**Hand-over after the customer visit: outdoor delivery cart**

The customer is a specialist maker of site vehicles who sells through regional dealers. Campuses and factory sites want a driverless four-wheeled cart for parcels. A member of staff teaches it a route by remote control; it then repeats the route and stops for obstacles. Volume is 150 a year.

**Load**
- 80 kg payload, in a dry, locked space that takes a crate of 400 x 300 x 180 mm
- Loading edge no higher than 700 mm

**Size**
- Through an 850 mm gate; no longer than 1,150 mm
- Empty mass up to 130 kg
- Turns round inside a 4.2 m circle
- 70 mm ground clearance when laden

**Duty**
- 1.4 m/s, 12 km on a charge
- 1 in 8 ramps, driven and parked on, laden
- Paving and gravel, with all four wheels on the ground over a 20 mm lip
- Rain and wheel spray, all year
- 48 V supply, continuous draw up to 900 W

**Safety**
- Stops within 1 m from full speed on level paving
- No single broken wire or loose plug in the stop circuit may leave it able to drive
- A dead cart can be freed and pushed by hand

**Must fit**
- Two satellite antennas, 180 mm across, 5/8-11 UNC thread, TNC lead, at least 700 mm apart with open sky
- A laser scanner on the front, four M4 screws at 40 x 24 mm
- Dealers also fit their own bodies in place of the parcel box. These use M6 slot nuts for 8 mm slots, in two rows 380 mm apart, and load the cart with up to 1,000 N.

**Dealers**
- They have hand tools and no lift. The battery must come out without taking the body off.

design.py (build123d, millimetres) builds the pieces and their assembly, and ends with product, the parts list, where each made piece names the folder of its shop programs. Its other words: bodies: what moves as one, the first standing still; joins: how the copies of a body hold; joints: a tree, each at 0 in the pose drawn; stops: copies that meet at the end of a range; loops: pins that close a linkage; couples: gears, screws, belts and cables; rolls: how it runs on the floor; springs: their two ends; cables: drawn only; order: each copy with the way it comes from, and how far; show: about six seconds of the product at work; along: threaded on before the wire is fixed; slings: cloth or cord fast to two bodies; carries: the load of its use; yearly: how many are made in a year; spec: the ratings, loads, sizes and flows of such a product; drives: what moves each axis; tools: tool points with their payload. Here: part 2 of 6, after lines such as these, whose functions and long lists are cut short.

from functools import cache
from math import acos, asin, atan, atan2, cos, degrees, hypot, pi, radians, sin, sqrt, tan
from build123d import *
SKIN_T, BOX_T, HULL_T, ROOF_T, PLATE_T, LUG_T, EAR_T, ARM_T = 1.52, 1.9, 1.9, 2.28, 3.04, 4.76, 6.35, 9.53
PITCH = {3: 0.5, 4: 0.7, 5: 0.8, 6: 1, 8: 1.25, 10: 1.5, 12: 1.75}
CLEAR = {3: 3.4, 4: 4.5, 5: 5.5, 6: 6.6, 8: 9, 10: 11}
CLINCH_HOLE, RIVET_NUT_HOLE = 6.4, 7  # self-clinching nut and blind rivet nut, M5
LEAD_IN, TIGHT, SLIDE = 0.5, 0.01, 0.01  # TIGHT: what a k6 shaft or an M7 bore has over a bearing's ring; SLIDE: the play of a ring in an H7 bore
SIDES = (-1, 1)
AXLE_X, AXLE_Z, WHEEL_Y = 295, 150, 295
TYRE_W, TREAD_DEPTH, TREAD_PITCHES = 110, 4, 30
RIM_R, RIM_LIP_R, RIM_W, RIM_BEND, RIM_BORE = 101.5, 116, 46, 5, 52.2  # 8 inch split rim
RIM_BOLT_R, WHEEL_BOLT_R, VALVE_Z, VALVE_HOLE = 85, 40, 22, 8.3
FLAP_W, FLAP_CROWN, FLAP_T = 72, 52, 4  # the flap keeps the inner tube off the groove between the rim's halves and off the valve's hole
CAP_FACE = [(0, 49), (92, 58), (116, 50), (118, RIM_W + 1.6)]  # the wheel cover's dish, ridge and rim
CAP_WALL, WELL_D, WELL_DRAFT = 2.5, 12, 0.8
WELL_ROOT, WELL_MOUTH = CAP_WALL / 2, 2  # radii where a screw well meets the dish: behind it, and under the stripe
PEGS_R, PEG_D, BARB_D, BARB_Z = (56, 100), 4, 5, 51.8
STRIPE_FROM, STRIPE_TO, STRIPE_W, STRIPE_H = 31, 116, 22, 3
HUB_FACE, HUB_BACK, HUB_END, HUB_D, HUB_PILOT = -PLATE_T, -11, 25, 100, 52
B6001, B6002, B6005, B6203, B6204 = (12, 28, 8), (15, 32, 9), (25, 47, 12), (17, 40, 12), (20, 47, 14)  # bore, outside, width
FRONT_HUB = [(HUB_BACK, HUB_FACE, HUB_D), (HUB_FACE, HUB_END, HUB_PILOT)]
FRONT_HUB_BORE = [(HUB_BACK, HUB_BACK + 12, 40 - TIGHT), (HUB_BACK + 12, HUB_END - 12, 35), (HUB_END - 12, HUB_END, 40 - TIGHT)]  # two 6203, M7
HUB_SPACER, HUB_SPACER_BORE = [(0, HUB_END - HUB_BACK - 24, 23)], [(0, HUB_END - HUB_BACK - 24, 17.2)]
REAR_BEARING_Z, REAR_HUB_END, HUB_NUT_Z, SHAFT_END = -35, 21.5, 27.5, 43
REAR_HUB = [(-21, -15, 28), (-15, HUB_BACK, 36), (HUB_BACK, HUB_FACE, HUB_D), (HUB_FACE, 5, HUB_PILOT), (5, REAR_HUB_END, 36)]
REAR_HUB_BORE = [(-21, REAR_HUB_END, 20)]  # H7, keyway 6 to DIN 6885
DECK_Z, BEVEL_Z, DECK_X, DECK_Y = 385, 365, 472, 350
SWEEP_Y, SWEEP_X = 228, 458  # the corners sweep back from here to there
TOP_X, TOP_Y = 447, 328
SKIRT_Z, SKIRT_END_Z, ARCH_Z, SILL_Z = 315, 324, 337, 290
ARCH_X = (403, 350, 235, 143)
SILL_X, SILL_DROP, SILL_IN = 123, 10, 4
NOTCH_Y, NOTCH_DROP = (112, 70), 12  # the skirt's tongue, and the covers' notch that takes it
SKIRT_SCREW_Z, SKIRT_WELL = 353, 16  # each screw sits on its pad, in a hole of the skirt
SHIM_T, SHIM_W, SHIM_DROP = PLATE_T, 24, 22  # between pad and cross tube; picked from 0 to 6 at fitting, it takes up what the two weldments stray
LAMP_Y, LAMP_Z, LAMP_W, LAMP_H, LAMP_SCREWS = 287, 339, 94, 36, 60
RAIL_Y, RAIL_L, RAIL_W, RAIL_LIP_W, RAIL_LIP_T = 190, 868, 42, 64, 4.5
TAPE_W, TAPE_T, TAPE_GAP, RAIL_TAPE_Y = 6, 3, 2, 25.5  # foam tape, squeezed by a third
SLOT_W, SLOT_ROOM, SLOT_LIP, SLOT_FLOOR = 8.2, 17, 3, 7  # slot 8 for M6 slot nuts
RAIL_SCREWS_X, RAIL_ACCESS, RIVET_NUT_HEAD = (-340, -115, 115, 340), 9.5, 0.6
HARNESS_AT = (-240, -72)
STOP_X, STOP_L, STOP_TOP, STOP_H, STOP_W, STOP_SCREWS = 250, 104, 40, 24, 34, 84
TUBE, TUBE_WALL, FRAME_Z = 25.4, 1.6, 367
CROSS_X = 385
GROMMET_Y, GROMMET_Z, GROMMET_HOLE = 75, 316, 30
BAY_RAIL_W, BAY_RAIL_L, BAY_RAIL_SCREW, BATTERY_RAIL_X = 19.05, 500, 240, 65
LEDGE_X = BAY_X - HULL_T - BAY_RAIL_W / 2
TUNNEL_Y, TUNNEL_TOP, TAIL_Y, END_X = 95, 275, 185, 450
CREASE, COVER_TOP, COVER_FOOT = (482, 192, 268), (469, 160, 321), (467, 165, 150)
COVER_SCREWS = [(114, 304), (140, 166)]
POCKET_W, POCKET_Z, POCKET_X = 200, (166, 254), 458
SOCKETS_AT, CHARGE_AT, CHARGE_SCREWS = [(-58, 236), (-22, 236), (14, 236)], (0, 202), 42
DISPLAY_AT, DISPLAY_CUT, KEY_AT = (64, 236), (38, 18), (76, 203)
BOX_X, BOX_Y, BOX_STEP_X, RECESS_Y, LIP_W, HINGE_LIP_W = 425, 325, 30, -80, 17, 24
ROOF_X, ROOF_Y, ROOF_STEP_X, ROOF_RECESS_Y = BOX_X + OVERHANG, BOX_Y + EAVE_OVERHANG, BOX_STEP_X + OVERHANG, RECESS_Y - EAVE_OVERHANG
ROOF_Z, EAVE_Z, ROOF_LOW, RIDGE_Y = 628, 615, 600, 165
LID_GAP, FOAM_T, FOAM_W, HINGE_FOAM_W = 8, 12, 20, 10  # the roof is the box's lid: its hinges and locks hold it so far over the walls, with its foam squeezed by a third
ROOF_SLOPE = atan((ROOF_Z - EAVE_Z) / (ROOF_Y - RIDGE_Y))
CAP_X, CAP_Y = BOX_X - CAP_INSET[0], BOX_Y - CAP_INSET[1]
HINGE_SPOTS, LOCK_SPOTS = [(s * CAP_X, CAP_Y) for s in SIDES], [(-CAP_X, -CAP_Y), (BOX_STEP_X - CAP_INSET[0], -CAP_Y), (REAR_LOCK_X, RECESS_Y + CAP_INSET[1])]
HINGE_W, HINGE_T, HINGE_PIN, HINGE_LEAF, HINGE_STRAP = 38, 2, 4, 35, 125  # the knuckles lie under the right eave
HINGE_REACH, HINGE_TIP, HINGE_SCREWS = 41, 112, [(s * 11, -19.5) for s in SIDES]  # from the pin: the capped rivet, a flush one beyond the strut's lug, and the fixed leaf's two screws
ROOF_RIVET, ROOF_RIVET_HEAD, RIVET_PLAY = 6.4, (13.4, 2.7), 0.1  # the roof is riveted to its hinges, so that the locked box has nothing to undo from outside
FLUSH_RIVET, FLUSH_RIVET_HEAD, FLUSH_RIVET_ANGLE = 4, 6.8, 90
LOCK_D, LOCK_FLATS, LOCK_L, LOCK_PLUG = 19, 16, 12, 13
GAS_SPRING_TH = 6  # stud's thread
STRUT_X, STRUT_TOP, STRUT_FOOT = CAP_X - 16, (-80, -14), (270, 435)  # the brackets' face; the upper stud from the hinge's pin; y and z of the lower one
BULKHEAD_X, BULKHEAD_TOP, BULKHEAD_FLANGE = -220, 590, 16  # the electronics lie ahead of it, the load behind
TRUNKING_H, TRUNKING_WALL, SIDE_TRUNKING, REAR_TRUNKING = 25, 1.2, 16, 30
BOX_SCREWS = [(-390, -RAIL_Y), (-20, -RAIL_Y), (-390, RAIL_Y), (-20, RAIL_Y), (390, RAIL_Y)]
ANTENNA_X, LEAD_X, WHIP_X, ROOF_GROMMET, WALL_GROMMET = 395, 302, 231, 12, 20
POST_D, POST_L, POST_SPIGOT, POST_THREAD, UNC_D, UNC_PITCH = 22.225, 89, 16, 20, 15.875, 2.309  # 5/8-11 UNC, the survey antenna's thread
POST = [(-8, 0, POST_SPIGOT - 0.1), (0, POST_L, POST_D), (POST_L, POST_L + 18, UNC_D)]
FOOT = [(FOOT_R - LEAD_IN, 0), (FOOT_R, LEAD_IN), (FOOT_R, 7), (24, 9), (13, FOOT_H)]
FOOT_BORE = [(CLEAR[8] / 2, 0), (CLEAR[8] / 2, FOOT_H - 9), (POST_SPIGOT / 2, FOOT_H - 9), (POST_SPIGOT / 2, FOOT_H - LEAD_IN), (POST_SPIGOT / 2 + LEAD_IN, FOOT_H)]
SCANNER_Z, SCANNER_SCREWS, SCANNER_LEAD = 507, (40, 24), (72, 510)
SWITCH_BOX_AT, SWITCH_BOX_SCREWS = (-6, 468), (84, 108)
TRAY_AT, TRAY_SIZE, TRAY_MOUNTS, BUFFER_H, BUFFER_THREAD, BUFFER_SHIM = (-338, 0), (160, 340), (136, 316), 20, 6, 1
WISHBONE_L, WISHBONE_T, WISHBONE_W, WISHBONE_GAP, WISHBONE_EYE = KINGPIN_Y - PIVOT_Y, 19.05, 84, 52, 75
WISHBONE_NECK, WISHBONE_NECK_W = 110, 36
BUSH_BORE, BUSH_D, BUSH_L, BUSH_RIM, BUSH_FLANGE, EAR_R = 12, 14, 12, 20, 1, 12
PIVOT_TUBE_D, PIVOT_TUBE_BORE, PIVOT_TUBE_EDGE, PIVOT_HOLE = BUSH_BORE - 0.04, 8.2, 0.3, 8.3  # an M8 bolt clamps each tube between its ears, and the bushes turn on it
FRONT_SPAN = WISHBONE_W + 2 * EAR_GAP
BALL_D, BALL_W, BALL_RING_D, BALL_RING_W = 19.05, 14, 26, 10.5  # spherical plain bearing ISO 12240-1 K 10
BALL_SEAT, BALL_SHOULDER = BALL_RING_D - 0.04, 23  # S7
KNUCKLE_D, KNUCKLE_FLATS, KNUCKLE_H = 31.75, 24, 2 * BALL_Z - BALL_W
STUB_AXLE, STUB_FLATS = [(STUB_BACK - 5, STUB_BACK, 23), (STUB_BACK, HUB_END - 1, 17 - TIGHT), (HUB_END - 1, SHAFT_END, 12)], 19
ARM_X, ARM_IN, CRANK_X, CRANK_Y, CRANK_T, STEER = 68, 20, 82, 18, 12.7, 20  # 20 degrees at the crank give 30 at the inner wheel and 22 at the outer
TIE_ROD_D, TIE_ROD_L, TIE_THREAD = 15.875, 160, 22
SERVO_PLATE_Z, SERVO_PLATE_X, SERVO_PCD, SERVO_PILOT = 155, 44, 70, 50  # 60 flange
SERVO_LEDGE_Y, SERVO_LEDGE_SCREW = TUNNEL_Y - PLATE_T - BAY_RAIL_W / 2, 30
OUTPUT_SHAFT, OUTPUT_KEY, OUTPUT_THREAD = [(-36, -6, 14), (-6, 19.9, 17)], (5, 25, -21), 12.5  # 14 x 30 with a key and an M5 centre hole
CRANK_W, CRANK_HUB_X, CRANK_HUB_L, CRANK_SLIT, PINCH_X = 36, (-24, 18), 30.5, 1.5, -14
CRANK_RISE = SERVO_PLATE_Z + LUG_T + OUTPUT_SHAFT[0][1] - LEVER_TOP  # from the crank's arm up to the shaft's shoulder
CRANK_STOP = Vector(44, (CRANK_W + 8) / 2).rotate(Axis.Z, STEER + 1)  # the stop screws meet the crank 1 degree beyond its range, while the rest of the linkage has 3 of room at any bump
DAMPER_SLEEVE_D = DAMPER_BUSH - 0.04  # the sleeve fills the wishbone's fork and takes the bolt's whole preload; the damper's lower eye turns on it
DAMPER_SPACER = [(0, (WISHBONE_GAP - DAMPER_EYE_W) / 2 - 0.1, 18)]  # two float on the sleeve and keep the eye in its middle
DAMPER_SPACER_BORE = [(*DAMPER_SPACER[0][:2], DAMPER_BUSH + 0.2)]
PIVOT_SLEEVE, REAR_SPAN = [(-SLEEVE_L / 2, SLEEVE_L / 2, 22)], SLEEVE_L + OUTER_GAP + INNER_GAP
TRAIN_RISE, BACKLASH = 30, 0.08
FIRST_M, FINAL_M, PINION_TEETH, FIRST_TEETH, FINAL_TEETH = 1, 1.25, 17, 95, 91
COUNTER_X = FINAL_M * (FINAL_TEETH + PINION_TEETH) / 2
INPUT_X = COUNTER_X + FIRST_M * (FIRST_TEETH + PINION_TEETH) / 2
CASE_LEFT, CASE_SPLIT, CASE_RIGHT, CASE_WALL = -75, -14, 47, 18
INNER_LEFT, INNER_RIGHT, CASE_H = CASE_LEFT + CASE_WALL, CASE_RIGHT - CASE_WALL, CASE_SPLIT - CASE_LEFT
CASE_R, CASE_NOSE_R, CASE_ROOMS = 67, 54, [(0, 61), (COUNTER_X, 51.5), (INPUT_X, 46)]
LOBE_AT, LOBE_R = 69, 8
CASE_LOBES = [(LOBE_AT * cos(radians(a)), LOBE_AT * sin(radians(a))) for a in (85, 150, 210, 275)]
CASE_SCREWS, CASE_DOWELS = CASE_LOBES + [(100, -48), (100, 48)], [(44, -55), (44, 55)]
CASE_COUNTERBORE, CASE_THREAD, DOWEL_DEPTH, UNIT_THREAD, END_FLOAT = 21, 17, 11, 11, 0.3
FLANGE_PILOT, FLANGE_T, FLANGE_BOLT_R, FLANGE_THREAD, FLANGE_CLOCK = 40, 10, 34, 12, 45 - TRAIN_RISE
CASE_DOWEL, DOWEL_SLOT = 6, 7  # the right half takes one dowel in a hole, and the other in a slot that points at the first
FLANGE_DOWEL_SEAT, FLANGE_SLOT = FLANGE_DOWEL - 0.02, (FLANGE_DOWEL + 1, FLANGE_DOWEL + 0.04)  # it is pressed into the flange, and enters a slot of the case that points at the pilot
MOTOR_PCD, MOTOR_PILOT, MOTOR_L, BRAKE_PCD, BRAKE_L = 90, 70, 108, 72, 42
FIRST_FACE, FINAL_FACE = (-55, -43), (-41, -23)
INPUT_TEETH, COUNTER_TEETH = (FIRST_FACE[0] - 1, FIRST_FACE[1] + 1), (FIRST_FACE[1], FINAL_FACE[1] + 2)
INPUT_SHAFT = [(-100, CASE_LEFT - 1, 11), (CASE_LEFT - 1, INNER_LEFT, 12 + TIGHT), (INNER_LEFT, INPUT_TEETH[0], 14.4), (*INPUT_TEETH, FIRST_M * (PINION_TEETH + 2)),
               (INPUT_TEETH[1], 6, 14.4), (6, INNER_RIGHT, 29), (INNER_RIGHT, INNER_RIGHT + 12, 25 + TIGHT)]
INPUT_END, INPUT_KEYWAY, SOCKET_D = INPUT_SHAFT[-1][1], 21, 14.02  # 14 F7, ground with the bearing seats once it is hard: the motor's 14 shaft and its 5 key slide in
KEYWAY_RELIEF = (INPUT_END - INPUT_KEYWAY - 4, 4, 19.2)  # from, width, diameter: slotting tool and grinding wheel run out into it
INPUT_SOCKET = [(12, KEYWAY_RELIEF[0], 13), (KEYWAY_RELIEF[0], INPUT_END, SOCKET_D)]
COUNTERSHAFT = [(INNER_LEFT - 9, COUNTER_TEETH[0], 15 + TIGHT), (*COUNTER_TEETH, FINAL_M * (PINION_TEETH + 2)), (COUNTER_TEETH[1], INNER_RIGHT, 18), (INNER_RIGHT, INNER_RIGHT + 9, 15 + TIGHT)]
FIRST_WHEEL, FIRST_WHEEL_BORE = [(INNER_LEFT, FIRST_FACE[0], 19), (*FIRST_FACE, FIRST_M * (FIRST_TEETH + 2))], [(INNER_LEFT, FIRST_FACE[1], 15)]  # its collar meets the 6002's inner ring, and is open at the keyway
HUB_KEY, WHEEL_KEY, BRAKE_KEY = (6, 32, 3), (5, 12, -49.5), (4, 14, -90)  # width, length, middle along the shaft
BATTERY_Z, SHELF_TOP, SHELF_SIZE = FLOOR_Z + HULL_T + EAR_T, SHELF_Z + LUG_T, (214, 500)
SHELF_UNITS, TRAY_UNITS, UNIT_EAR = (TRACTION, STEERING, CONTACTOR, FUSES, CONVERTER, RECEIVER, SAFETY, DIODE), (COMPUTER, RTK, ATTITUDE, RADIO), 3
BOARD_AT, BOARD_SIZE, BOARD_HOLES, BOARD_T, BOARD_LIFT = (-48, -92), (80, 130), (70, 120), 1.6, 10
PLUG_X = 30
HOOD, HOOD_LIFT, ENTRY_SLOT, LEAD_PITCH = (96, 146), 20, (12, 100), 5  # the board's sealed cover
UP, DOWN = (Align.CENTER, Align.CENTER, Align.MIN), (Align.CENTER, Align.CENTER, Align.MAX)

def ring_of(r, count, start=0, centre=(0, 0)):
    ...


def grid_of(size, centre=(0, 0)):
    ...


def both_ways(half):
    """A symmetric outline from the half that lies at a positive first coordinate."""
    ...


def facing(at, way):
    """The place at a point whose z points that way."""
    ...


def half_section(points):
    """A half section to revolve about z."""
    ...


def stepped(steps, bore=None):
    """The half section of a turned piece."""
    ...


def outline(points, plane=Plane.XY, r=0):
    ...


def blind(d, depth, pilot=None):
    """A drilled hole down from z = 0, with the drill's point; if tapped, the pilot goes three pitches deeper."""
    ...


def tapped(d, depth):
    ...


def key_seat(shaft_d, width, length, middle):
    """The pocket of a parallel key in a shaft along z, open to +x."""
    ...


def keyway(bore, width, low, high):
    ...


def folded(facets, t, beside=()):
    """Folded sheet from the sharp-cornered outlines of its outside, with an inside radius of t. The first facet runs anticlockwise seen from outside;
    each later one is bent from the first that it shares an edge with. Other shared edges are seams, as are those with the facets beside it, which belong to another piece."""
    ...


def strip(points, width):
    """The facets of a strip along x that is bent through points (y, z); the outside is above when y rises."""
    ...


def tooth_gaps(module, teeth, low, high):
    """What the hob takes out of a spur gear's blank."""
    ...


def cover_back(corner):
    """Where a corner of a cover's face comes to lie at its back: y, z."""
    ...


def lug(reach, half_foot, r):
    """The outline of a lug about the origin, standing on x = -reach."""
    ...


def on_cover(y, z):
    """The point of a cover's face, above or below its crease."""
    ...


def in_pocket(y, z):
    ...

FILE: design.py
def make_tail_pocket():
    x, y, low, high = POCKET_X - SKIN_T, POCKET_W / 2 + SKIN_T, POCKET_Z[0] - SKIN_T, POCKET_Z[1] + SKIN_T
    mouth = {low: on_cover(0, low)[0] - SKIN_T - 0.02, high: on_cover(0, POCKET_Z[1])[0] - SKIN_T - 0.02}
    floor = [(-y, low), (-y, high), (y, high), (y, low)]
    walls = [[(x, *a), (x, *b), (mouth[b[1]], *b), (mouth[a[1]], *a)] for a, b in zip(floor, floor[1:] + floor[:1])]
    with BuildPart() as pocket:
        add(folded([[(x, *p) for p in floor], *walls], SKIN_T))
        with Locations(*[in_pocket(*p) for p in (*SOCKETS_AT, KEY_AT)]):
            Hole(16.2 / 2, 2 * SKIN_T)
        with Locations(in_pocket(*CHARGE_AT)):
            Hole(24 / 2, 2 * SKIN_T)
            with GridLocations(CHARGE_SCREWS, 0, 2, 1):
                Hole(CLEAR[3] / 2, 2 * SKIN_T)
        with Locations(in_pocket(*DISPLAY_AT)):
            Box(*DISPLAY_CUT, 4 * SKIN_T, mode=Mode.SUBTRACT)
    return pocket.part


def make_cover_ear():
    foot, crease, top = map(cover_back, (COVER_FOOT, CREASE, COVER_TOP))
    inner = POCKET_W / 2 + 4
    with BuildPart() as ear:
        with BuildSketch():
            add(outline([(128, foot[1]), foot, crease, top, (inner, top[1]), (inner, 292), (158, 292), (178, 264), (158, 180), (128, 180)], r=2))
            with Locations(*COVER_SCREWS):
                Circle(CLINCH_HOLE / 2, mode=Mode.SUBTRACT)
        extrude(amount=PLATE_T / 2, both=True)
    return ear.part


# ================================================================ deck
def lamp_place(end, s):
    x = DECK_X + (SWEEP_X - DECK_X) * (LAMP_Y - SWEEP_Y) / (DECK_Y - SWEEP_Y)
    normal = Vector(end * (DECK_Y - SWEEP_Y), s * (DECK_X - SWEEP_X))
    return Location(Plane((end * x, s * LAMP_Y, LAMP_Z), Vector(0, 0, 1).cross(normal), normal))


SKIRT_SCREWS = [facing((x, s * DECK_Y, SKIRT_SCREW_Z), (0, s, 0)) for s in SIDES for x in (-CROSS_X, 0, CROSS_X)]


def deck_facets():
    """The outside of the deck, which is welded from a top, two sides and two ends: the top, the right side and the tail's end."""
    rake = (DECK_X - SWEEP_X) / (DECK_Y - SWEEP_Y)
    top = [(TOP_X, SWEEP_Y - 2, DECK_Z), (TOP_X - rake * (TOP_Y - SWEEP_Y + 2), TOP_Y, DECK_Z)]
    waist = [(DECK_X, SWEEP_Y, BEVEL_Z), (SWEEP_X, DECK_Y, BEVEL_Z)]
    left = lambda points: [(x, -y, z) for x, y, z in points]
    skirt = both_ways([(x, DECK_Y, z) for x, z in [(SWEEP_X, BEVEL_Z), (SWEEP_X, SKIRT_Z), *zip(ARCH_X, (SKIRT_Z, ARCH_Z, ARCH_Z, SILL_Z))]])
    sill = both_ways([(ARCH_X[3] - 3, DECK_Y, SILL_Z), (SILL_X, DECK_Y - SILL_IN, SILL_Z - SILL_DROP)])
    tongue = both_ways([(NOTCH_Y[1], SKIRT_END_Z - NOTCH_DROP), (NOTCH_Y[0], SKIRT_END_Z), (SWEEP_Y, SKIRT_END_Z), (SWEEP_Y, BEVEL_Z)])
    corner = [(DECK_X - rake * (y - SWEEP_Y), y, z) for y, z in ((SWEEP_Y, BEVEL_Z), (DECK_Y, BEVEL_Z), (DECK_Y, SKIRT_Z), (SWEEP_Y + 12, SKIRT_Z), (SWEEP_Y, SKIRT_END_Z))]
    corner_bevel = [*top, *waist[::-1]]
    end = [[(DECK_X, y, z) for y, z in tongue], corner, left(corner), [top[0], waist[0], *left([waist[0], top[0]])], corner_bevel, left(corner_bevel)]
    return both_ways([*left(top[::-1]), *top]), [skirt, both_ways([top[1], waist[1]]), sill], end


def at_both_ends(facets):
    return [[(s * x, y, z) for x, y, z in facet] for s in SIDES for facet in facets]


def on_both_sides(facets):
    return [[(x, s * y, z) for x, y, z in facet] for s in SIDES for facet in facets]


def make_deck():
    top, side, end = deck_facets()
    with BuildPart() as deck:
        add(folded([top], SKIN_T, beside=at_both_ends(end[3:]) + on_both_sides(side[1:2])))
        with BuildSketch(Plane.XY.offset(DECK_Z)):
            with GridLocations(0, 2 * RAIL_Y, 1, 2):
                RectangleRounded(RAIL_L + 3, RAIL_W + 3, 1.5)
            with Locations(HARNESS_AT):
                Circle(GROMMET_HOLE / 2)
        extrude(amount=-SKIN_T, mode=Mode.SUBTRACT)
    return deck.part


def make_deck_side():
    top, side, end = deck_facets()
    with BuildPart() as panel:
        add(folded(side, SKIN_T, beside=[top, *at_both_ends([end[4], end[1]])]))
        with Locations(*SKIRT_SCREWS[3:]):
            Hole(SKIRT_WELL / 2, 2 * SKIN_T)
    return panel.part


def make_deck_end():
    top, side, end = deck_facets()
    with BuildPart() as cap:
        add(folded(end, SKIN_T, beside=[top, *on_both_sides(side)]))
        with Locations(*[lamp_place(1, s) for s in SIDES]):
            Hole(12 / 2, 2 * SKIN_T)
            with GridLocations(LAMP_SCREWS, 0, 2, 1):
                Hole(CLEAR[4] / 2, 2 * SKIN_T)
    return cap.part


def make_skirt_pad():  # stands the skirt off the frame, so that its sill passes the cross tubes
    with BuildPart() as pad:
        with BuildSketch():
            RectangleRounded(30, 20, 3)
            Circle(CLEAR[6] / 2, mode=Mode.SUBTRACT)
        extrude(amount=LUG_T)
    return pad.part


def make_skirt_shim():  # pushed up astride its screw
    with BuildPart() as shim:
        with BuildSketch():
            with Locations((0, -SHIM_DROP)):
                RectangleRounded(SHIM_W, SHIM_DROP + 10, 3, align=(Align.CENTER, Align.MIN))
            SlotCenterPoint((0, SHIM_W / 2), (0, 0), 8, mode=Mode.SUBTRACT)
        extrude(amount=SHIM_T)
    return shim.part


def rail_section():
    h = DECK_Z - FRAME_Z
    with BuildSketch() as rail:
        Rectangle(RAIL_W, h, align=(Align.CENTER, Align.MIN))
        with Locations((0, h - SKIN_T)):
            Rectangle(RAIL_LIP_W, RAIL_LIP_T, align=(Align.CENTER, Align.MAX))  # the deck lies on these lips
        with Locations(*[(s * RAIL_TAPE_Y, h - SKIN_T) for s in SIDES]):
            Rectangle(2 * RAIL_TAPE_Y - RAIL_W, TAPE_GAP, align=(Align.CENTER, Align.MAX), mode=Mode.SUBTRACT)  # a gutter with the foam tape: it drains at the rail's ends, away from the bay
        with Locations((0, SLOT_FLOOR)):
            Rectangle(SLOT_ROOM, h - SLOT_LIP - SLOT_FLOOR, align=(Align.CENTER, Align.MIN), mode=Mode.SUBTRACT)
            Rectangle(SLOT_W, h, align=(Align.CENTER, Align.MIN), mode=Mode.SUBTRACT)
        with Locations((-14.75, h / 2), (14.75, h / 2)):
            RectangleRounded(7.5, h - 5, 1.5, mode=Mode.SUBTRACT)
        fillet(rail.vertices().filter_by(lambda v: not 10 < abs(v.X) < 19), 0.5)
        Rectangle(10, 2 * RIVET_NUT_HEAD, mode=Mode.SUBTRACT)  # takes the rivet nuts' heads
    return rail.sketch


def make_deck_rail():
    with BuildPart() as rail:
        extrude(Plane.YZ * rail_section(), amount=RAIL_L / 2, both=True)
        with Locations(*[(x, 0, DECK_Z - FRAME_Z) for x in RAIL_SCREWS_X]):
            Hole(CLEAR[5] / 2)
            Hole(RAIL_ACCESS / 2, SLOT_LIP + 1)
    return rail.part


def make_rail_seal():  # at its free thickness
    with BuildPart() as tape:
        Box(RAIL_L, TAPE_W, TAPE_T, align=UP)
    return tape.part


def make_load_stop():
    half = [(STOP_L / 2, HULL_T), (STOP_TOP / 2 + 10, HULL_T), (STOP_TOP / 2, STOP_H)]
    with BuildPart() as stop:
        add(folded(strip(both_ways(half)[::-1], STOP_W), HULL_T))
        with GridLocations(0, STOP_SCREWS, 1, 2):
            Hole(CLEAR[6] / 2)
    return stop.part


# ================================================================ box and roof
def roof_z(y, below=0):
    """The height of the roof's top, or of a face that lies so far below it."""
    return min(ROOF_Z - below, ROOF_Z - (abs(y) - RIDGE_Y) * tan(ROOF_SLOPE) - below / cos(ROOF_SLOPE))


def under_roof(y0, y1, below):
    """The roof's line from y0 to y1, so far below its top."""
    ridge = RIDGE_Y - below * tan(ROOF_SLOPE / 2)
    return [(y, roof_z(y, below)) for y in (y0, *[y for y in (-ridge, ridge) if y0 < y < y1], y1)]


def on_roof(x, y):
    lean = ROOF_SLOPE * (abs(y) > RIDGE_Y) * (1 if y > 0 else -1)
    return Location(Plane((x, y, roof_z(y)), (1, 0, 0), (0, sin(lean), cos(lean))))


WALL_TOP = ROOF_T + LID_GAP
HINGES = [on_roof(*p) * Pos(0, HINGE_REACH, -ROOF_T - LID_GAP / 2) for p in HINGE_SPOTS]
FLUSH_RIVETS = [on_roof(*p) * Pos(0, HINGE_REACH - HINGE_TIP) for p in HINGE_SPOTS]
LOCKS = [on_roof(*p) * Rot(0, 0, -90) for p in LOCK_SPOTS]
ON_FRONT = lambda y, z: Location(Plane((-BOX_X, y, z), (0, -1, 0), (-1, 0, 0)))
ON_REAR = lambda y, z: Location(Plane((BOX_X, y, z), (0, 1, 0), (1, 0, 0)))


def make_box_tub():
    end, step, relief = BOX_X - BOX_T, BOX_STEP_X - BOX_T, RECESS_Y + 3 * BOX_T
    plan = [(-end, -BOX_Y), (-end, BOX_Y), (end, BOX_Y), (end, RECESS_Y), (BOX_STEP_X, RECESS_Y), (BOX_STEP_X, relief), (step, relief), (step, -BOX_Y)]
    runs = [(-end, step, -BOX_Y, LIP_W), (-end, end, BOX_Y, -HINGE_LIP_W), (BOX_STEP_X, end, RECESS_Y, LIP_W)]
    walls = [[(a, y, DECK_Z), (b, y, DECK_Z), (b, y, roof_z(y, WALL_TOP)), (a, y, roof_z(y, WALL_TOP))] for a, b, y, _ in runs]
    lips = [[(x, v, roof_z(v, WALL_TOP)) for x, v in ((a, y), (b, y), (b, y + lip), (a, y + lip))] for a, b, y, lip in runs]
    with BuildPart() as tub:
        add(folded([[(*p, DECK_Z) for p in plan], *walls, *lips], BOX_T))
        with Locations(*[(*p, DECK_Z) for p in BOX_SCREWS]):
            Hole(CLEAR[6] / 2, 2 * BOX_T)
        with Locations(*[(*p, DECK_Z) for p in grid_of(TRAY_MOUNTS, TRAY_AT)]):
            Hole(6 / 2, 2 * BOX_T)  # clinch studs
        with Locations((*HARNESS_AT, DECK_Z)):
            Hole(GROMMET_HOLE / 2, 2 * BOX_T)
        with Locations(*[hinge * Pos(*p, -LID_GAP / 2) for hinge in HINGES for p in HINGE_SCREWS]):
            Hole(CLEAR[4] / 2, 2 * BOX_T)
    return tub.part


def box_wall(y0, y1, screws=(), lead=None):
    """A wall across the box, welded to the ends of the tub."""
    with BuildPart() as wall:
        extrude(outline([(y0, DECK_Z), (y1, DECK_Z), *under_roof(y0, y1, WALL_TOP)[::-1]], r=2 * BOX_T), amount=BOX_T, dir=(0, 0, 1))
        if lead:
            with Locations(*screws):
                Hole(CLEAR[4] / 2)
            with Locations(lead):
                Hole(WALL_GROMMET / 2)
    return wall.part


def make_box_front_wall():
    return box_wall(-BOX_Y, BOX_Y, grid_of(SCANNER_SCREWS, (0, SCANNER_Z)), SCANNER_LEAD)


def make_box_rear_wall():
    return box_wall(RECESS_Y, BOX_Y, grid_of(SWITCH_BOX_SCREWS, SWITCH_BOX_AT), SWITCH_BOX_AT)


def make_box_step_wall():
    return box_wall(-BOX_Y, RECESS_Y + BOX_T)


def make_bulkhead():
    y, floor, corner = BOX_Y - BOX_T, DECK_Z + BOX_T, 2 * BOX_T
    face = [(BULKHEAD_X, v, z) for v, z in both_ways([(y - corner, floor), (y, floor + corner), (y, BULKHEAD_TOP)])]
    flange = [(x, v, BULKHEAD_TOP) for v, x in both_ways([(y, BULKHEAD_X), (y, BULKHEAD_X - BULKHEAD_FLANGE)])]
    with BuildPart() as wall:
        add(folded([face, flange], BOX_T))
        with Locations((BULKHEAD_X, y, SWITCH_BOX_AT[1])):
            Box(4 * BOX_T, 2 * SIDE_TRUNKING + 1, TRUNKING_H + 1, mode=Mode.SUBTRACT)
    return wall.part


def make_plug_bracket():  # stands on the bulkhead
    with BuildPart() as bracket:
        extrude(lug(BULKHEAD_X - BOX_T - HARNESS_AT[0], 18, 13), amount=-PLATE_T)
        Hole(16.2 / 2)
    return bracket.part


def make_strut_foot():  # a gusset between the box's floor and its right wall
    wall, floor, (y, z) = BOX_Y - BOX_T, DECK_Z + BOX_T, STRUT_FOOT
    with BuildPart() as foot:
        with BuildSketch() as side:
            Polygon((y - 11, floor), (wall - 4, floor), (wall, floor + 4), (wall, z + 11), (y - 11, z + 11), align=None)
            fillet(side.vertices().sort_by_distance((y, z, 0))[0], 10)
            with Locations(STRUT_FOOT):
                Circle(CLEAR[6] / 2, mode=Mode.SUBTRACT)
        extrude(amount=PLATE_T / 2, both=True)
    return foot.part


def make_strut_lug():  # a rib under a hinge's strap, which runs past both of its rivets
    with BuildPart() as rib:
        extrude(lug(LID_GAP / 2 - HINGE_T - STRUT_TOP[1], -STRUT_TOP[0] - HINGE_LEAF - 3, 9), amount=PLATE_T / 2, both=True)
        Hole(GAS_SPRING_TH / 2)  # tapped; the nut behind it locks the stud
    return rib.part


ROOF_HOLES = [(s * ANTENNA_X, CLEAR[8]) for s in SIDES] + [(s * LEAD_X, ROOF_GROMMET) for s in SIDES] + [(WHIP_X, CLEAR[6])]


def double_d(play=0, plane=Plane.XY):
    """A lock's barrel, or its hole: the flats keep it from turning."""
    with BuildSketch(plane) as shape:
        Circle((LOCK_D + play) / 2)
        Rectangle(2 * LOCK_D, LOCK_FLATS + play, mode=Mode.INTERSECT)
    return shape.sketch


def make_roof():
    fascia, relief = ROOF_STEP_X + 1.2, ROOF_RECESS_Y + 2.6 * ROOF_T
    middle = [(-ROOF_X, -RIDGE_Y), (ROOF_STEP_X, -RIDGE_Y), (ROOF_STEP_X, relief), (fascia, relief), (fascia, ROOF_RECESS_Y), (ROOF_X, ROOF_RECESS_Y), (ROOF_X, RIDGE_Y), (-ROOF_X, RIDGE_Y)]
    run = lambda a, b, p, q: [(a, *p), (b, *p), (b, *q), (a, *q)]
    slopes = [run(-ROOF_X, x, (s * RIDGE_Y, ROOF_Z), (s * ROOF_Y, EAVE_Z)) for s, x in zip(SIDES, (ROOF_STEP_X, ROOF_X))]
    eaves = [run(-ROOF_X, x, (s * ROOF_Y, EAVE_Z), (s * ROOF_Y, ROOF_LOW)) for s, x in zip(SIDES, (ROOF_STEP_X, ROOF_X))]
    with BuildPart() as roof:
        add(folded([[(*p, ROOF_Z) for p in middle], *slopes, *eaves, run(fascia, ROOF_X, (ROOF_RECESS_Y, ROOF_Z), (ROOF_RECESS_Y, ROOF_LOW))], ROOF_T))
        with Locations(*[on_roof(*p) for p in HINGE_SPOTS]):
            Hole((ROOF_RIVET + RIVET_PLAY) / 2, 2 * ROOF_T)
        with Locations(*FLUSH_RIVETS):
            CounterSinkHole((FLUSH_RIVET + RIVET_PLAY) / 2, FLUSH_RIVET_HEAD / 2, 2 * ROOF_T, FLUSH_RIVET_ANGLE)
        for lock in LOCKS:
            extrude(double_d(0.2, Plane(lock)), amount=2 * ROOF_T, both=True, mode=Mode.SUBTRACT)
        for x, d in ROOF_HOLES:
            with Locations(on_roof(x, 0)):
                Hole(d / 2, 2 * ROOF_T)
    return roof.part


def gable(y0, y1):
    """The strip that closes an end of the roof between its folded edges."""
    top = under_roof(y0 + ROOF_T, y1 - ROOF_T, ROOF_T)
    with BuildPart() as end:
        extrude(outline([(y1, ROOF_LOW), (y1, top[-1][1] - ROOF_T), *top[::-1], (y0, top[0][1] - ROOF_T), (y0, ROOF_LOW)]), amount=BOX_T, dir=(0, 0, 1))
    return end.part


def make_front_gable():
    return gable(ROOF_T - ROOF_Y, ROOF_Y - ROOF_T)


def make_rear_gable():
    return gable(ROOF_RECESS_Y + ROOF_T, ROOF_Y - ROOF_T)


def make_step_gable():
    return gable(ROOF_T - ROOF_Y, ROOF_RECESS_Y + ROOF_T)


def roof_foam(plan):
    """Foam tape under the roof, at its free thickness: the walls and their lips sink into it."""
    with BuildPart() as tape:
        extrude(outline(under_roof(-ROOF_Y, ROOF_Y, ROOF_T) + under_roof(-ROOF_Y, ROOF_Y, ROOF_T + FOAM_T)[::-1], Plane.YZ), amount=ROOF_X, both=True)
        extrude(outline(plan, Plane.XY.offset(ROOF_Z)), amount=2 * (ROOF_Z - ROOF_LOW), dir=(0, 0, -1), mode=Mode.INTERSECT)
    return tape.part


def make_roof_gasket():  # from hinge to hinge, round the box's left side
    edge = lambda x, y: [(x - BOX_X, BOX_Y), (x - BOX_X, y - BOX_Y), (BOX_STEP_X - x, y - BOX_Y), (BOX_STEP_X - x, RECESS_Y + y), (BOX_X - x, RECESS_Y + y), (BOX_X - x, BOX_Y)]
    return roof_foam(edge(6 - FOAM_W, 15 - FOAM_W) + edge(6, 15)[::-1])


def make_hinge_gasket():  # between the hinges, whose knuckles close the rest
    x, y = CAP_X - HINGE_W / 2, BOX_Y - 5
    return roof_foam(both_ways([(x, y - HINGE_FOAM_W), (x, y)]))


def make_antenna_foot():
    with BuildPart() as foot:
        revolve(half_section(FOOT + FOOT_BORE[::-1]), Axis.Z)
    return foot.part


def relieved(steps, pitch):
    """Steps whose last one is a thread, with its relief at the shoulder."""
    low, high, d = steps[-1]
    return [*steps[:-1], (low, low + round(2 * pitch), d - 1.4 * pitch), (low + round(2 * pitch), high, d)]


def make_antenna_post():
    with BuildPart() as post:
        revolve(stepped(relieved(POST, UNC_PITCH)), Axis.Z)
        with Locations(facing((0, 0, POST[0][0]), (0, 0, -1))):
            add(tapped(8, POST_THREAD), mode=Mode.SUBTRACT)
    return post.part


def unit_screws(units):
    return [(x, y + s * (length / 2 + 6)) for x, y, _, length, _ in units for s in SIDES]


def make_box_tray():
    with BuildPart() as tray:
        with BuildSketch():
            with Locations(TRAY_AT):
                RectangleRounded(*TRAY_SIZE, 8)
            with Locations(*grid_of(TRAY_MOUNTS, TRAY_AT)):
                Circle(CLEAR[6] / 2, mode=Mode.SUBTRACT)
            with Locations(*unit_screws(TRAY_UNITS)):
                Circle(4 / 2, mode=Mode.SUBTRACT)
        extrude(amount=LUG_T)
    return tray.part


def make_driver_shelf():  # the drivers' heat spreader
    with BuildPart() as shelf:
        with BuildSketch():
            RectangleRounded(*SHELF_SIZE, 8)
            with Locations(*grid_of((2 * LEDGE_X, 2 * BAY_RAIL_SCREW))):
                Circle(CLEAR[5] / 2, mode=Mode.SUBTRACT)
            with Locations(*unit_screws(SHELF_UNITS)):
                Circle(4 / 2, mode=Mode.SUBTRACT)
            with Locations(*grid_of(BOARD_HOLES, BOARD_AT)):
                Circle(3 / 2, mode=Mode.SUBTRACT)
        extrude(amount=LUG_T)
    return shelf.part


def make_controller_board():
    with BuildPart() as board:
        with BuildSketch():
            Rectangle(*BOARD_SIZE)
            with Locations(*grid_of(BOARD_HOLES)):
                Circle(3.2 / 2, mode=Mode.SUBTRACT)
        extrude(amount=BOARD_T)
    return board.part


def make_board_cover():
    rim, plan = TAPE_GAP - BOARD_LIFT - BOARD_T - HOOD_LIFT, [grid_of(HOOD)[k] for k in (0, 2, 3, 1)]
    walls = [[(*a, BOX_T), (*b, BOX_T), (*b, rim), (*a, rim)] for a, b in zip(plan, plan[1:] + plan[:1])]
    with BuildPart() as cover:
        add(folded([[(*p, BOX_T) for p in plan], *walls], BOX_T))
        with BuildSketch():
            with GridLocations(2 * PLUG_X, 0, 2, 1):
                RectangleRounded(*ENTRY_SLOT, 2)
            with Locations(*grid_of(BOARD_HOLES)):
                Circle(CLEAR[3] / 2)
        extrude(amount=BOX_T, mode=Mode.SUBTRACT)
    return cover.part


def make_board_cover_seal():  # at its free thickness
    with BuildPart() as seal:
        with BuildSketch():
            Rectangle(*[size + TAPE_W - BOX_T for size in HOOD])
            Rectangle(*[size - TAPE_W - BOX_T for size in HOOD], mode=Mode.SUBTRACT)
        extrude(amount=TAPE_T)
    return seal.part


# ================================================================ wheels
def rim_line(depth):
    """The rim half's section, so far in from the face that lay on the mandrel."""
    with BuildLine(Plane.XZ) as line:
        Polyline((RIM_BORE / 2, PLATE_T - depth), (RIM_R - PLATE_T + depth, PLATE_T - depth), (RIM_R - PLATE_T + depth, RIM_W - depth), (RIM_LIP_R, RIM_W - depth))
        for z, r in ((PLATE_T - depth, RIM_BEND + depth), (RIM_W - depth, RIM_BEND + PLATE_T - depth)):
            fillet(line.vertices().sort_by_distance((RIM_R - PLATE_T + depth, 0, z))[0], r)
    return line.wire()


def make_rim_half():
    faces = [rim_line(0), rim_line(PLATE_T)]
    ends = [Edge.make_line(*[wire.vertices().sort_by(Axis.X)[k] for wire in faces]) for k in (0, -1)]
    with BuildPart() as rim:
        revolve(Face(Wire([*faces[0].edges(), *faces[1].edges(), *ends])), Axis.Z)
        for r, start, size in ((WHEEL_BOLT_R, 45, 8), (WHEEL_BOLT_R, 0, 5), (RIM_BOLT_R, 45, 6)):
            with PolarLocations(r, 4, start):
                Hole(CLEAR[size] / 2)
    return rim.part


def make_valve_rim_half():  # the inner one
    with BuildPart() as rim:
        add(make_rim_half())
        with Locations(facing((RIM_R, 0, VALVE_Z), (1, 0, 0))):
            Hole(VALVE_HOLE / 2, 2 * PLATE_T)
    return rim.part


def flap_section():
    return half_section([(r, z) for z, r in both_ways([(FLAP_W / 2, RIM_R), (FLAP_W / 2, RIM_R + 1), (FLAP_CROWN / 2, RIM_R + FLAP_T)])])


def make_tyre_flap():
    with BuildPart() as flap:
        revolve(flap_section(), Axis.Z)
        with Locations(facing((RIM_R + FLAP_T, 0, -VALVE_Z), (1, 0, 0))):
            Hole(VALVE_HOLE / 2, 2 * FLAP_T)
    return flap.part


def make_tyre():
    bead, half, floor, tube = RIM_W - PLATE_T, TYRE_W / 2, AXLE_Z - TREAD_DEPTH, RIM_R + FLAP_T + 2
    with BuildSketch(Plane.XZ) as carcass:
        with BuildLine():
            Polyline((RIM_R, 0), (RIM_R, bead - RIM_BEND), (RIM_R + RIM_BEND, bead), (RIM_LIP_R + 3, bead), (RIM_LIP_R + 4, half - 5))
            ThreePointArc((RIM_LIP_R + 4, half - 5), (127, half - 1), (134, half - 3))
            Polyline((134, half - 3), (floor, half - 20), (floor, 0))
            mirror(about=Plane.XZ)
        make_face()
    tread = half_section([(132, 0), (132, half - 9), (137, half - 1), (floor, half - 8), (AXLE_Z, half - 22), (AXLE_Z, 0)])
    shoulder = [(-14, 31), (-4, 27), (9, 30), (13, 44), (13, half + 2), (-10, half + 2), (-10, 44)]
    crown = [(-20, 3), (-6, 1), (5, 4), (2, 12), (15, 20), (10, 25), (-4, 21), (-12, 24), (-21, 13)]
    blocks = []
    for shape in (shoulder, crown):
        with BuildPart() as block:
            revolve(tread.rotate(Axis.Z, -20), Axis.Z, 40)
            extrude(outline(shape, Plane.YZ), amount=AXLE_Z + 2, dir=(1, 0, 0), mode=Mode.INTERSECT)
        blocks += [block.part, block.part.rotate(Axis.X, 180).rotate(Axis.Z, -180 / TREAD_PITCHES)]
    with BuildPart() as tyre:
        revolve(carcass.sketch, Axis.Z)
        revolve(flap_section(), Axis.Z, mode=Mode.SUBTRACT)
        revolve(outline([(tube, 8 - bead), (floor - 8, 8 - bead), (floor - 8, bead - 8), (tube, bead - 8)], Plane.XZ, 12), Axis.Z, mode=Mode.SUBTRACT)  # the air in the inner tube
        with PolarLocations(0, TREAD_PITCHES):
            add(blocks, clean=False)
    return tyre.part


def cap_line(lift):
    return [(r, z + lift) for r, z in CAP_FACE[:-1]]


def cap_room():
    """The inside of the wheel cover's shell, from its middle to its rim."""
    return [*cap_line(-CAP_WALL)[:-1], (CAP_FACE[2][0] - 2, CAP_FACE[2][1] - CAP_WALL + 0.6), (CAP_FACE[3][0] - CAP_WALL - 0.5, RIM_W)]


def well_radius(z):
    return WELL_D / 2 + (z - CAP_FACE[0][1]) * tan(radians(WELL_DRAFT))


def cap_well():
    """The inside of a screw well, which a stripe covers."""
    floor = PLATE_T + CAP_WALL
    with BuildPart() as well:
        revolve(half_section([(0, 0), (CLEAR[5] / 2, 0), (CLEAR[5] / 2, floor), (well_radius(floor), floor), (well_radius(60), 60), (0, 60)]), Axis.Z)
    return well.part

def make_wheel_cover():
    with BuildPart() as boss:
        with Locations((WHEEL_BOLT_R, 0, PLATE_T)):
            Cone(WELL_D / 2 + 1.3, WELL_D / 2 + 2.1, 48.8, align=UP)
    with BuildPart() as cover:
        revolve(half_section([*CAP_FACE, (CAP_FACE[-1][0], RIM_W), *cap_room()[::-1]]), Axis.Z)
        with PolarLocations(0, 4):
            add(boss.part)
        fillet(cover.edges(Select.LAST).filter_by(GeomType.BSPLINE), WELL_ROOT)
        with PolarLocations(WHEEL_BOLT_R, 4):
            add(cap_well(), mode=Mode.SUBTRACT)
        fillet(cover.edges(Select.LAST).filter_by(GeomType.BSPLINE), WELL_MOUTH)
        for r in PEGS_R:
            with PolarLocations(r, 4):
                Hole((PEG_D + 0.1) / 2)
    return cover.part


def make_stripe():
    plans = []
    for z, inset in ((CAP_FACE[0][1], 0), (CAP_FACE[1][1] + STRIPE_H + 1, 0.8)):
        with BuildSketch(Plane.XY.offset(z)) as plan:
            with Locations((STRIPE_FROM + inset, 0)):
                SlotOverall(STRIPE_TO, STRIPE_W - 2 * inset, align=(Align.MIN, Align.CENTER))
        plans.append(plan.sketch)
    with BuildPart() as stripe:
        loft(plans)
        revolve(half_section(cap_line(0) + [(STRIPE_TO - 0.1, CAP_FACE[2][1] + STRIPE_H), *cap_line(STRIPE_H)[-2::-1]]).rotate(Axis.Z, 180), Axis.Z, mode=Mode.INTERSECT)
        with Locations(*[(r, 0, BARB_Z) for r in PEGS_R]):
            Cylinder(PEG_D / 2, 4.7, align=UP)
            Cone(1.5, BARB_D / 2, 3.5, align=DOWN)
    return stripe.part


def hub_holes():
    with BuildPart() as holes:
        for start, size in ((45, 8), (0, 5)):
            with Locations(*[(*p, HUB_BACK) for p in ring_of(WHEEL_BOLT_R, 4, start)]):
                Cylinder(size / 2, HUB_FACE - HUB_BACK, align=UP)
    return holes.part


def make_front_hub():
    with BuildPart() as hub:
        revolve(stepped(FRONT_HUB, FRONT_HUB_BORE), Axis.Z)
        add(hub_holes(), mode=Mode.SUBTRACT)
    return hub.part


def make_rear_hub():
    with BuildPart() as hub:
        revolve(stepped(REAR_HUB, REAR_HUB_BORE), Axis.Z)
        add(hub_holes(), mode=Mode.SUBTRACT)
        add(keyway(20, HUB_KEY[0], *REAR_HUB_BORE[0][:2]), mode=Mode.SUBTRACT)
    return hub.part


def make_hub_spacer():
    with BuildPart() as spacer:
        revolve(stepped(HUB_SPACER, HUB_SPACER_BORE), Axis.Z)
    return spacer.part


# ================================================================ front suspension and steering
def make_stub_axle():
    with BuildPart() as stub:
        revolve(stepped(relieved(STUB_AXLE, PITCH[12])), Axis.Z)
        Box(STUB_FLATS, STUB_AXLE[0][2], 4 * SHAFT_END, mode=Mode.INTERSECT)  # a spanner holds the head while the hub nut is tightened
    return stub.part


KNUCKLE_END, KNUCKLE_THREAD = [(KNUCKLE_D / 2, KNUCKLE_H / 2 - 16), (7.5, KNUCKLE_H / 2 - 6), (7.5, KNUCKLE_H / 2)], 18


def make_knuckle():
    with BuildPart() as knuckle:
        revolve(half_section([(0, -KNUCKLE_H / 2), *[(r, -z) for r, z in KNUCKLE_END[::-1]], *KNUCKLE_END, (0, KNUCKLE_H / 2)]), Axis.Z)
        Box(2 * KNUCKLE_D, KNUCKLE_FLATS, KNUCKLE_H, mode=Mode.INTERSECT)
        with Locations(facing((0, 0, 0), (0, 1, 0))):
            Hole(17 / 2)  # H7 for the stub axle
        with Locations(*[facing((0, 0, s * KNUCKLE_H / 2), (0, 0, s)) for s in SIDES]):
            add(tapped(10, KNUCKLE_THREAD), mode=Mode.SUBTRACT)
    return knuckle.part


def make_steering_arm():
    with BuildPart() as arm:
        with BuildSketch():
            Polygon((10, -8), (ARM_X - 4, -ARM_IN - 11), (ARM_X + 4, 11 - ARM_IN), (20, 8), (10, 8), align=None)
            with Locations((ARM_X, -ARM_IN)):
                Circle(12)
                Circle(10 / 2, mode=Mode.SUBTRACT)
            Circle(KNUCKLE_D / 2, mode=Mode.SUBTRACT)
        extrude(amount=ARM_T / 2, both=True)
    return arm.part


def wishbone_plan():
    w, gap, neck = WISHBONE_W / 2, WISHBONE_GAP / 2, WISHBONE_NECK_W / 2
    with BuildSketch() as plan:
        Polygon(*both_ways([(gap, WISHBONE_EYE + 15), (gap, -EAR_R), (w, -EAR_R), (w, WISHBONE_EYE + 12), (neck, WISHBONE_NECK), (neck, WISHBONE_L)]), align=None)
        fillet(plan.vertices().filter_by(lambda v: 0 < v.Y < WISHBONE_L - 1), 8)
        fillet(plan.vertices().filter_by(lambda v: v.Y < 0), 2)
        with Locations((0, WISHBONE_L)):
            Circle(neck)
    return plan.sketch


def make_wishbone():
    with BuildPart() as wishbone:
        extrude(wishbone_plan(), amount=WISHBONE_T / 2, both=True)
        with Locations(facing((0, 0, 0), (1, 0, 0))):
            Hole(BUSH_D / 2)  # H7 for two flanged bushes
        with Locations(facing((0, WISHBONE_EYE, 0), (1, 0, 0))):
            Hole(8.2 / 2)  # the damper's bolt, in the lower pair
        with Locations((0, WISHBONE_L, WISHBONE_T / 2)):  # the ball joint's seat; its shoulder lies toward the knuckle and bears the wheel's load
            Hole(BALL_SHOULDER / 2)
            Hole(BALL_SEAT / 2, (WISHBONE_T + BALL_RING_W) / 2)
            Cone(BALL_SEAT / 2 - 0.5, BALL_SEAT / 2 + LEAD_IN, LEAD_IN + 0.5, align=DOWN, mode=Mode.SUBTRACT)
    return wishbone.part


def pivot_tube(span, d=PIVOT_TUBE_D):
    with BuildPart() as tube:
        Cylinder(d / 2, span, align=DOWN)
        chamfer(tube.edges().filter_by(GeomType.CIRCLE), PIVOT_TUBE_EDGE)
        Hole(PIVOT_TUBE_BORE / 2)
    return tube.part


def make_front_pivot_tube():
    return pivot_tube(FRONT_SPAN)


def make_rear_pivot_tube():
    return pivot_tube(REAR_SPAN)


def make_damper_sleeve():
    return pivot_tube(WISHBONE_GAP, DAMPER_SLEEVE_D)


def make_damper_spacer():
    with BuildPart() as spacer:
        revolve(stepped(DAMPER_SPACER, DAMPER_SPACER_BORE), Axis.Z)
    return spacer.part


def make_tie_rod():  # tapped right-hand at both ends: toe is set by half turns of a rod end
    with BuildPart() as rod:
        Cylinder(TIE_ROD_D / 2, TIE_ROD_L)
        with Locations(*[facing((0, 0, s * TIE_ROD_L / 2), (0, 0, s)) for s in SIDES]):
            add(tapped(10, TIE_THREAD), mode=Mode.SUBTRACT)
    return rod.part


def crank_plan():
    with BuildSketch() as plan:
        Polygon(*[(x, y) for y, x in both_ways([(CRANK_W / 2, CRANK_HUB_X[0]), (CRANK_W / 2, 52), (CRANK_Y + 12, CRANK_X - 10), (CRANK_Y + 12, CRANK_X + 12)])][::-1], align=None)
        fillet(plan.vertices().filter_by(lambda v: v.X > 0), 8)
        fillet(plan.vertices().filter_by(lambda v: v.X < 0), 3)
    return plan.sketch


CRANK_LOW = CRANK_RISE - CRANK_HUB_L
PINCH = facing((PINCH_X, CRANK_W / 2, CRANK_LOW + CRANK_HUB_L / 2), (0, 1, 0))


def make_steering_crank():  # the pinch screw's grip carries about 60 N m without play; the key clocks the crank, and alone would bear the rated torque at 100 MPa
    with BuildPart() as crank:
        extrude(Pos(0, 0, CRANK_LOW) * crank_plan(), amount=CRANK_HUB_L, dir=(0, 0, 1))
        for z, side in ((0, Align.MIN), (-CRANK_T, Align.MAX)):
            with Locations((CRANK_HUB_X[1], 0, z)):
                Box(2 * CRANK_X, 2 * CRANK_X, CRANK_HUB_L, align=(Align.MIN, Align.CENTER, side), mode=Mode.SUBTRACT)
        Hole(OUTPUT_SHAFT[0][2] / 2)  # H7 for the reducer's shaft
        add(keyway(OUTPUT_SHAFT[0][2], OUTPUT_KEY[0], CRANK_LOW, CRANK_RISE), mode=Mode.SUBTRACT)
        with Locations((CRANK_X, -CRANK_Y), (CRANK_X, CRANK_Y)):
            Hole(10 / 2)
        with Locations(PINCH):
            Hole(8 / 2)
            Hole(CLEAR[8] / 2, CRANK_W / 2)
        Box(CRANK_W, CRANK_SLIT, 2 * CRANK_HUB_L, align=(Align.MAX, Align.CENTER, Align.CENTER), mode=Mode.SUBTRACT)
    return crank.part


SERVO_PLATE_SCREWS, CRANK_STOPS = grid_of((2 * SERVO_LEDGE_SCREW, 2 * SERVO_LEDGE_Y)), [(CRANK_STOP.X, s * CRANK_STOP.Y) for s in SIDES]


def make_servo_plate():
    with BuildPart() as plate:
        with BuildSketch():
            RectangleRounded(2 * SERVO_PLATE_X + 2, 2 * (TUNNEL_Y - PLATE_T - 1), 4)
            Circle(SERVO_PILOT / 2 + 0.15, mode=Mode.SUBTRACT)
            for spots, d in ((ring_of(SERVO_PCD / 2, 4, 45), CLEAR[5]), (SERVO_PLATE_SCREWS, CLEAR[6]), (CRANK_STOPS, 8)):
                with Locations(*spots):
                    Circle(d / 2, mode=Mode.SUBTRACT)
        extrude(amount=LUG_T)
    return plate.part


# ================================================================ rear axle
def pear(axle_r):
    """A round about the axle and one about the input shaft, joined by their tangents."""
    lean = asin((axle_r - CASE_NOSE_R) / INPUT_X)
    with BuildSketch() as plan:
        Circle(axle_r)
        with Locations((INPUT_X, 0)):
            Circle(CASE_NOSE_R)
        flank = [(x + r * sin(lean), r * cos(lean)) for x, r in ((INPUT_X, CASE_NOSE_R), (0, axle_r))]
        Polygon(*flank, *[(x, -y) for x, y in flank[::-1]], align=None)
    return plan.sketch


def case_plan():
    with BuildSketch() as plan:
        add(pear(CASE_R))
        with Locations(*CASE_LOBES):
            Circle(LOBE_R)
        fillet(plan.vertices().filter_by(lambda v: any(abs(hypot(v.X - x, v.Y - y) - LOBE_R) < 0.01 for x, y in CASE_LOBES) and hypot(v.X, v.Y) < CASE_R + 1), 11)
    return plan.sketch


def case_room():
    with BuildSketch() as room:
        for x, r in CASE_ROOMS:
            with Locations((x, 0)):
                Circle(r)
    return room.sketch


# Each half lies with its joint face on z = 0 and its outer face below. Seats, all H7: x, diameter, depth from the room's floor, then the bore on through the wall.
# The bearings are pressed onto their shafts, and their outer rings slide in the seats; the right seats are deeper by the end float, so that closing the case loads no bearing.
SHARED_SEATS = [(0, B6005[1] + SLIDE, B6005[2], FLANGE_PILOT), (COUNTER_X, B6002[1] + SLIDE, B6002[2], 0)]
LEFT_SEATS = [*SHARED_SEATS, (INPUT_X, B6001[1] + SLIDE, B6001[2], 22)]
RIGHT_SEATS = [(x, d, depth + END_FLOAT, through) for x, d, depth, through in (*SHARED_SEATS, (INPUT_X, B6005[1] + SLIDE, B6005[2], FLANGE_PILOT))]
LEFT_FLANGE_DOWEL, RIGHT_FLANGE_DOWEL = (ring_of(FLANGE_BOLT_R, 1, s * (TRAIN_RISE - 180)) for s in SIDES)
LEFT_FLANGE_SCREWS, RIGHT_FLANGE_SCREWS = (ring_of(FLANGE_BOLT_R, 4, -s * FLANGE_CLOCK) for s in SIDES)
MOTOR_SCREWS, BRAKE_SCREWS = ring_of(MOTOR_PCD / 2, 4, 45, (INPUT_X, 0)), ring_of(BRAKE_PCD / 2, 3, 0, (INPUT_X, 0))
SEAT_RELIEF = 6


def flange_slot(dowel_at):
    (x, y), = dowel_at
    with BuildSketch(Plane.XY.offset(-CASE_H)) as slot:
        with Locations((x, y)):
            SlotOverall(*FLANGE_SLOT, rotation=degrees(atan2(y, x)))
    return slot.sketch


def case_half(seats, flange_screws, flange_dowel, unit_screws_at, size):
    floor = CASE_WALL - CASE_H
    with BuildPart() as half:
        extrude(case_plan(), amount=CASE_H, dir=(0, 0, -1))
        extrude(case_room(), amount=-floor, dir=(0, 0, -1), mode=Mode.SUBTRACT)
        for x, d, depth, through in seats:
            with Locations((x, 0, floor)):
                Hole(d / 2, depth)
                Hole((through or d - SEAT_RELIEF) / 2, CASE_WALL if through else depth + 1)
                Cone(d / 2 - 0.5, d / 2 + LEAD_IN, LEAD_IN + 0.5, align=DOWN, mode=Mode.SUBTRACT)
        for spots, hole in ((flange_screws, tapped(6, FLANGE_THREAD)), (unit_screws_at, tapped(size, UNIT_THREAD))):  # all blind, so that the grease stays in
            with Locations(*[facing((*p, -CASE_H), (0, 0, -1)) for p in spots]):
                add(hole, mode=Mode.SUBTRACT)
        extrude(flange_slot(flange_dowel), amount=DOWEL_DEPTH, mode=Mode.SUBTRACT)
    return half.part


def make_left_case():
    with BuildPart() as case:
        add(case_half(LEFT_SEATS, LEFT_FLANGE_SCREWS, LEFT_FLANGE_DOWEL, BRAKE_SCREWS, 4))
        with Locations(*CASE_DOWELS):
            add(blind(CASE_DOWEL, DOWEL_DEPTH), mode=Mode.SUBTRACT)
        with Locations(*CASE_SCREWS):
            Hole(CLEAR[6] / 2)
        with Locations(*[(*p, -CASE_H) for p in CASE_SCREWS]):
            Hole(11 / 2, CASE_COUNTERBORE)
    return case.part


BREATHER_AT = (COUNTER_X - 6, -38)


def dowel_slot():
    with BuildSketch() as slot:
        with Locations(CASE_DOWELS[1]):
            SlotOverall(DOWEL_SLOT, CASE_DOWEL, rotation=90)
    return slot.sketch


def make_right_case():
    with BuildPart() as case:
        add(case_half(RIGHT_SEATS, RIGHT_FLANGE_SCREWS, RIGHT_FLANGE_DOWEL, MOTOR_SCREWS, 5))
        with Locations(CASE_DOWELS[0]):
            Hole(CASE_DOWEL / 2, DOWEL_DEPTH)  # H7
        extrude(dowel_slot(), amount=-DOWEL_DEPTH, mode=Mode.SUBTRACT)
        with Locations(*CASE_SCREWS):
            add(tapped(6, CASE_THREAD), mode=Mode.SUBTRACT)
        with Locations((INPUT_X, 0, -CASE_H)):
            Hole(MOTOR_PILOT / 2, 3)
        with Locations(BREATHER_AT):
            Hole(8 / 2)
    return case.part


def make_input_shaft():
    with BuildPart() as shaft:
        revolve(stepped(INPUT_SHAFT), Axis.Z)
        add(tooth_gaps(FIRST_M, PINION_TEETH, *INPUT_TEETH), mode=Mode.SUBTRACT)
        (floor, _, pilot), (low, high, d) = INPUT_SOCKET
        with Locations((0, 0, high)):
            add(blind(pilot, high - floor), mode=Mode.SUBTRACT)
            Hole(d / 2, high - low)
            Cone(d / 2 - 0.5, d / 2 + LEAD_IN, LEAD_IN + 0.5, align=DOWN, mode=Mode.SUBTRACT)
        with Locations((0, 0, KEYWAY_RELIEF[0])):
            Cylinder(KEYWAY_RELIEF[2] / 2, KEYWAY_RELIEF[1], align=UP, mode=Mode.SUBTRACT)
        add(keyway(d, 5, high - INPUT_KEYWAY, high), mode=Mode.SUBTRACT)
        add(key_seat(11, *BRAKE_KEY), mode=Mode.SUBTRACT)
    return shaft.part


def make_countershaft():
    with BuildPart() as shaft:
        revolve(stepped(COUNTERSHAFT), Axis.Z)
        add(tooth_gaps(FINAL_M, PINION_TEETH, *COUNTER_TEETH), mode=Mode.SUBTRACT)
        add(key_seat(15, *WHEEL_KEY), mode=Mode.SUBTRACT)
    return shaft.part


def make_first_wheel():
    with BuildPart() as wheel:
        revolve(stepped(FIRST_WHEEL, FIRST_WHEEL_BORE), Axis.Z)
        add(tooth_gaps(FIRST_M, FIRST_TEETH, *FIRST_FACE), mode=Mode.SUBTRACT)
        add(keyway(15, WHEEL_KEY[0], *FIRST_WHEEL_BORE[0][:2]), mode=Mode.SUBTRACT)
        with PolarLocations(29, 6):
            Hole(18 / 2)
    return wheel.part
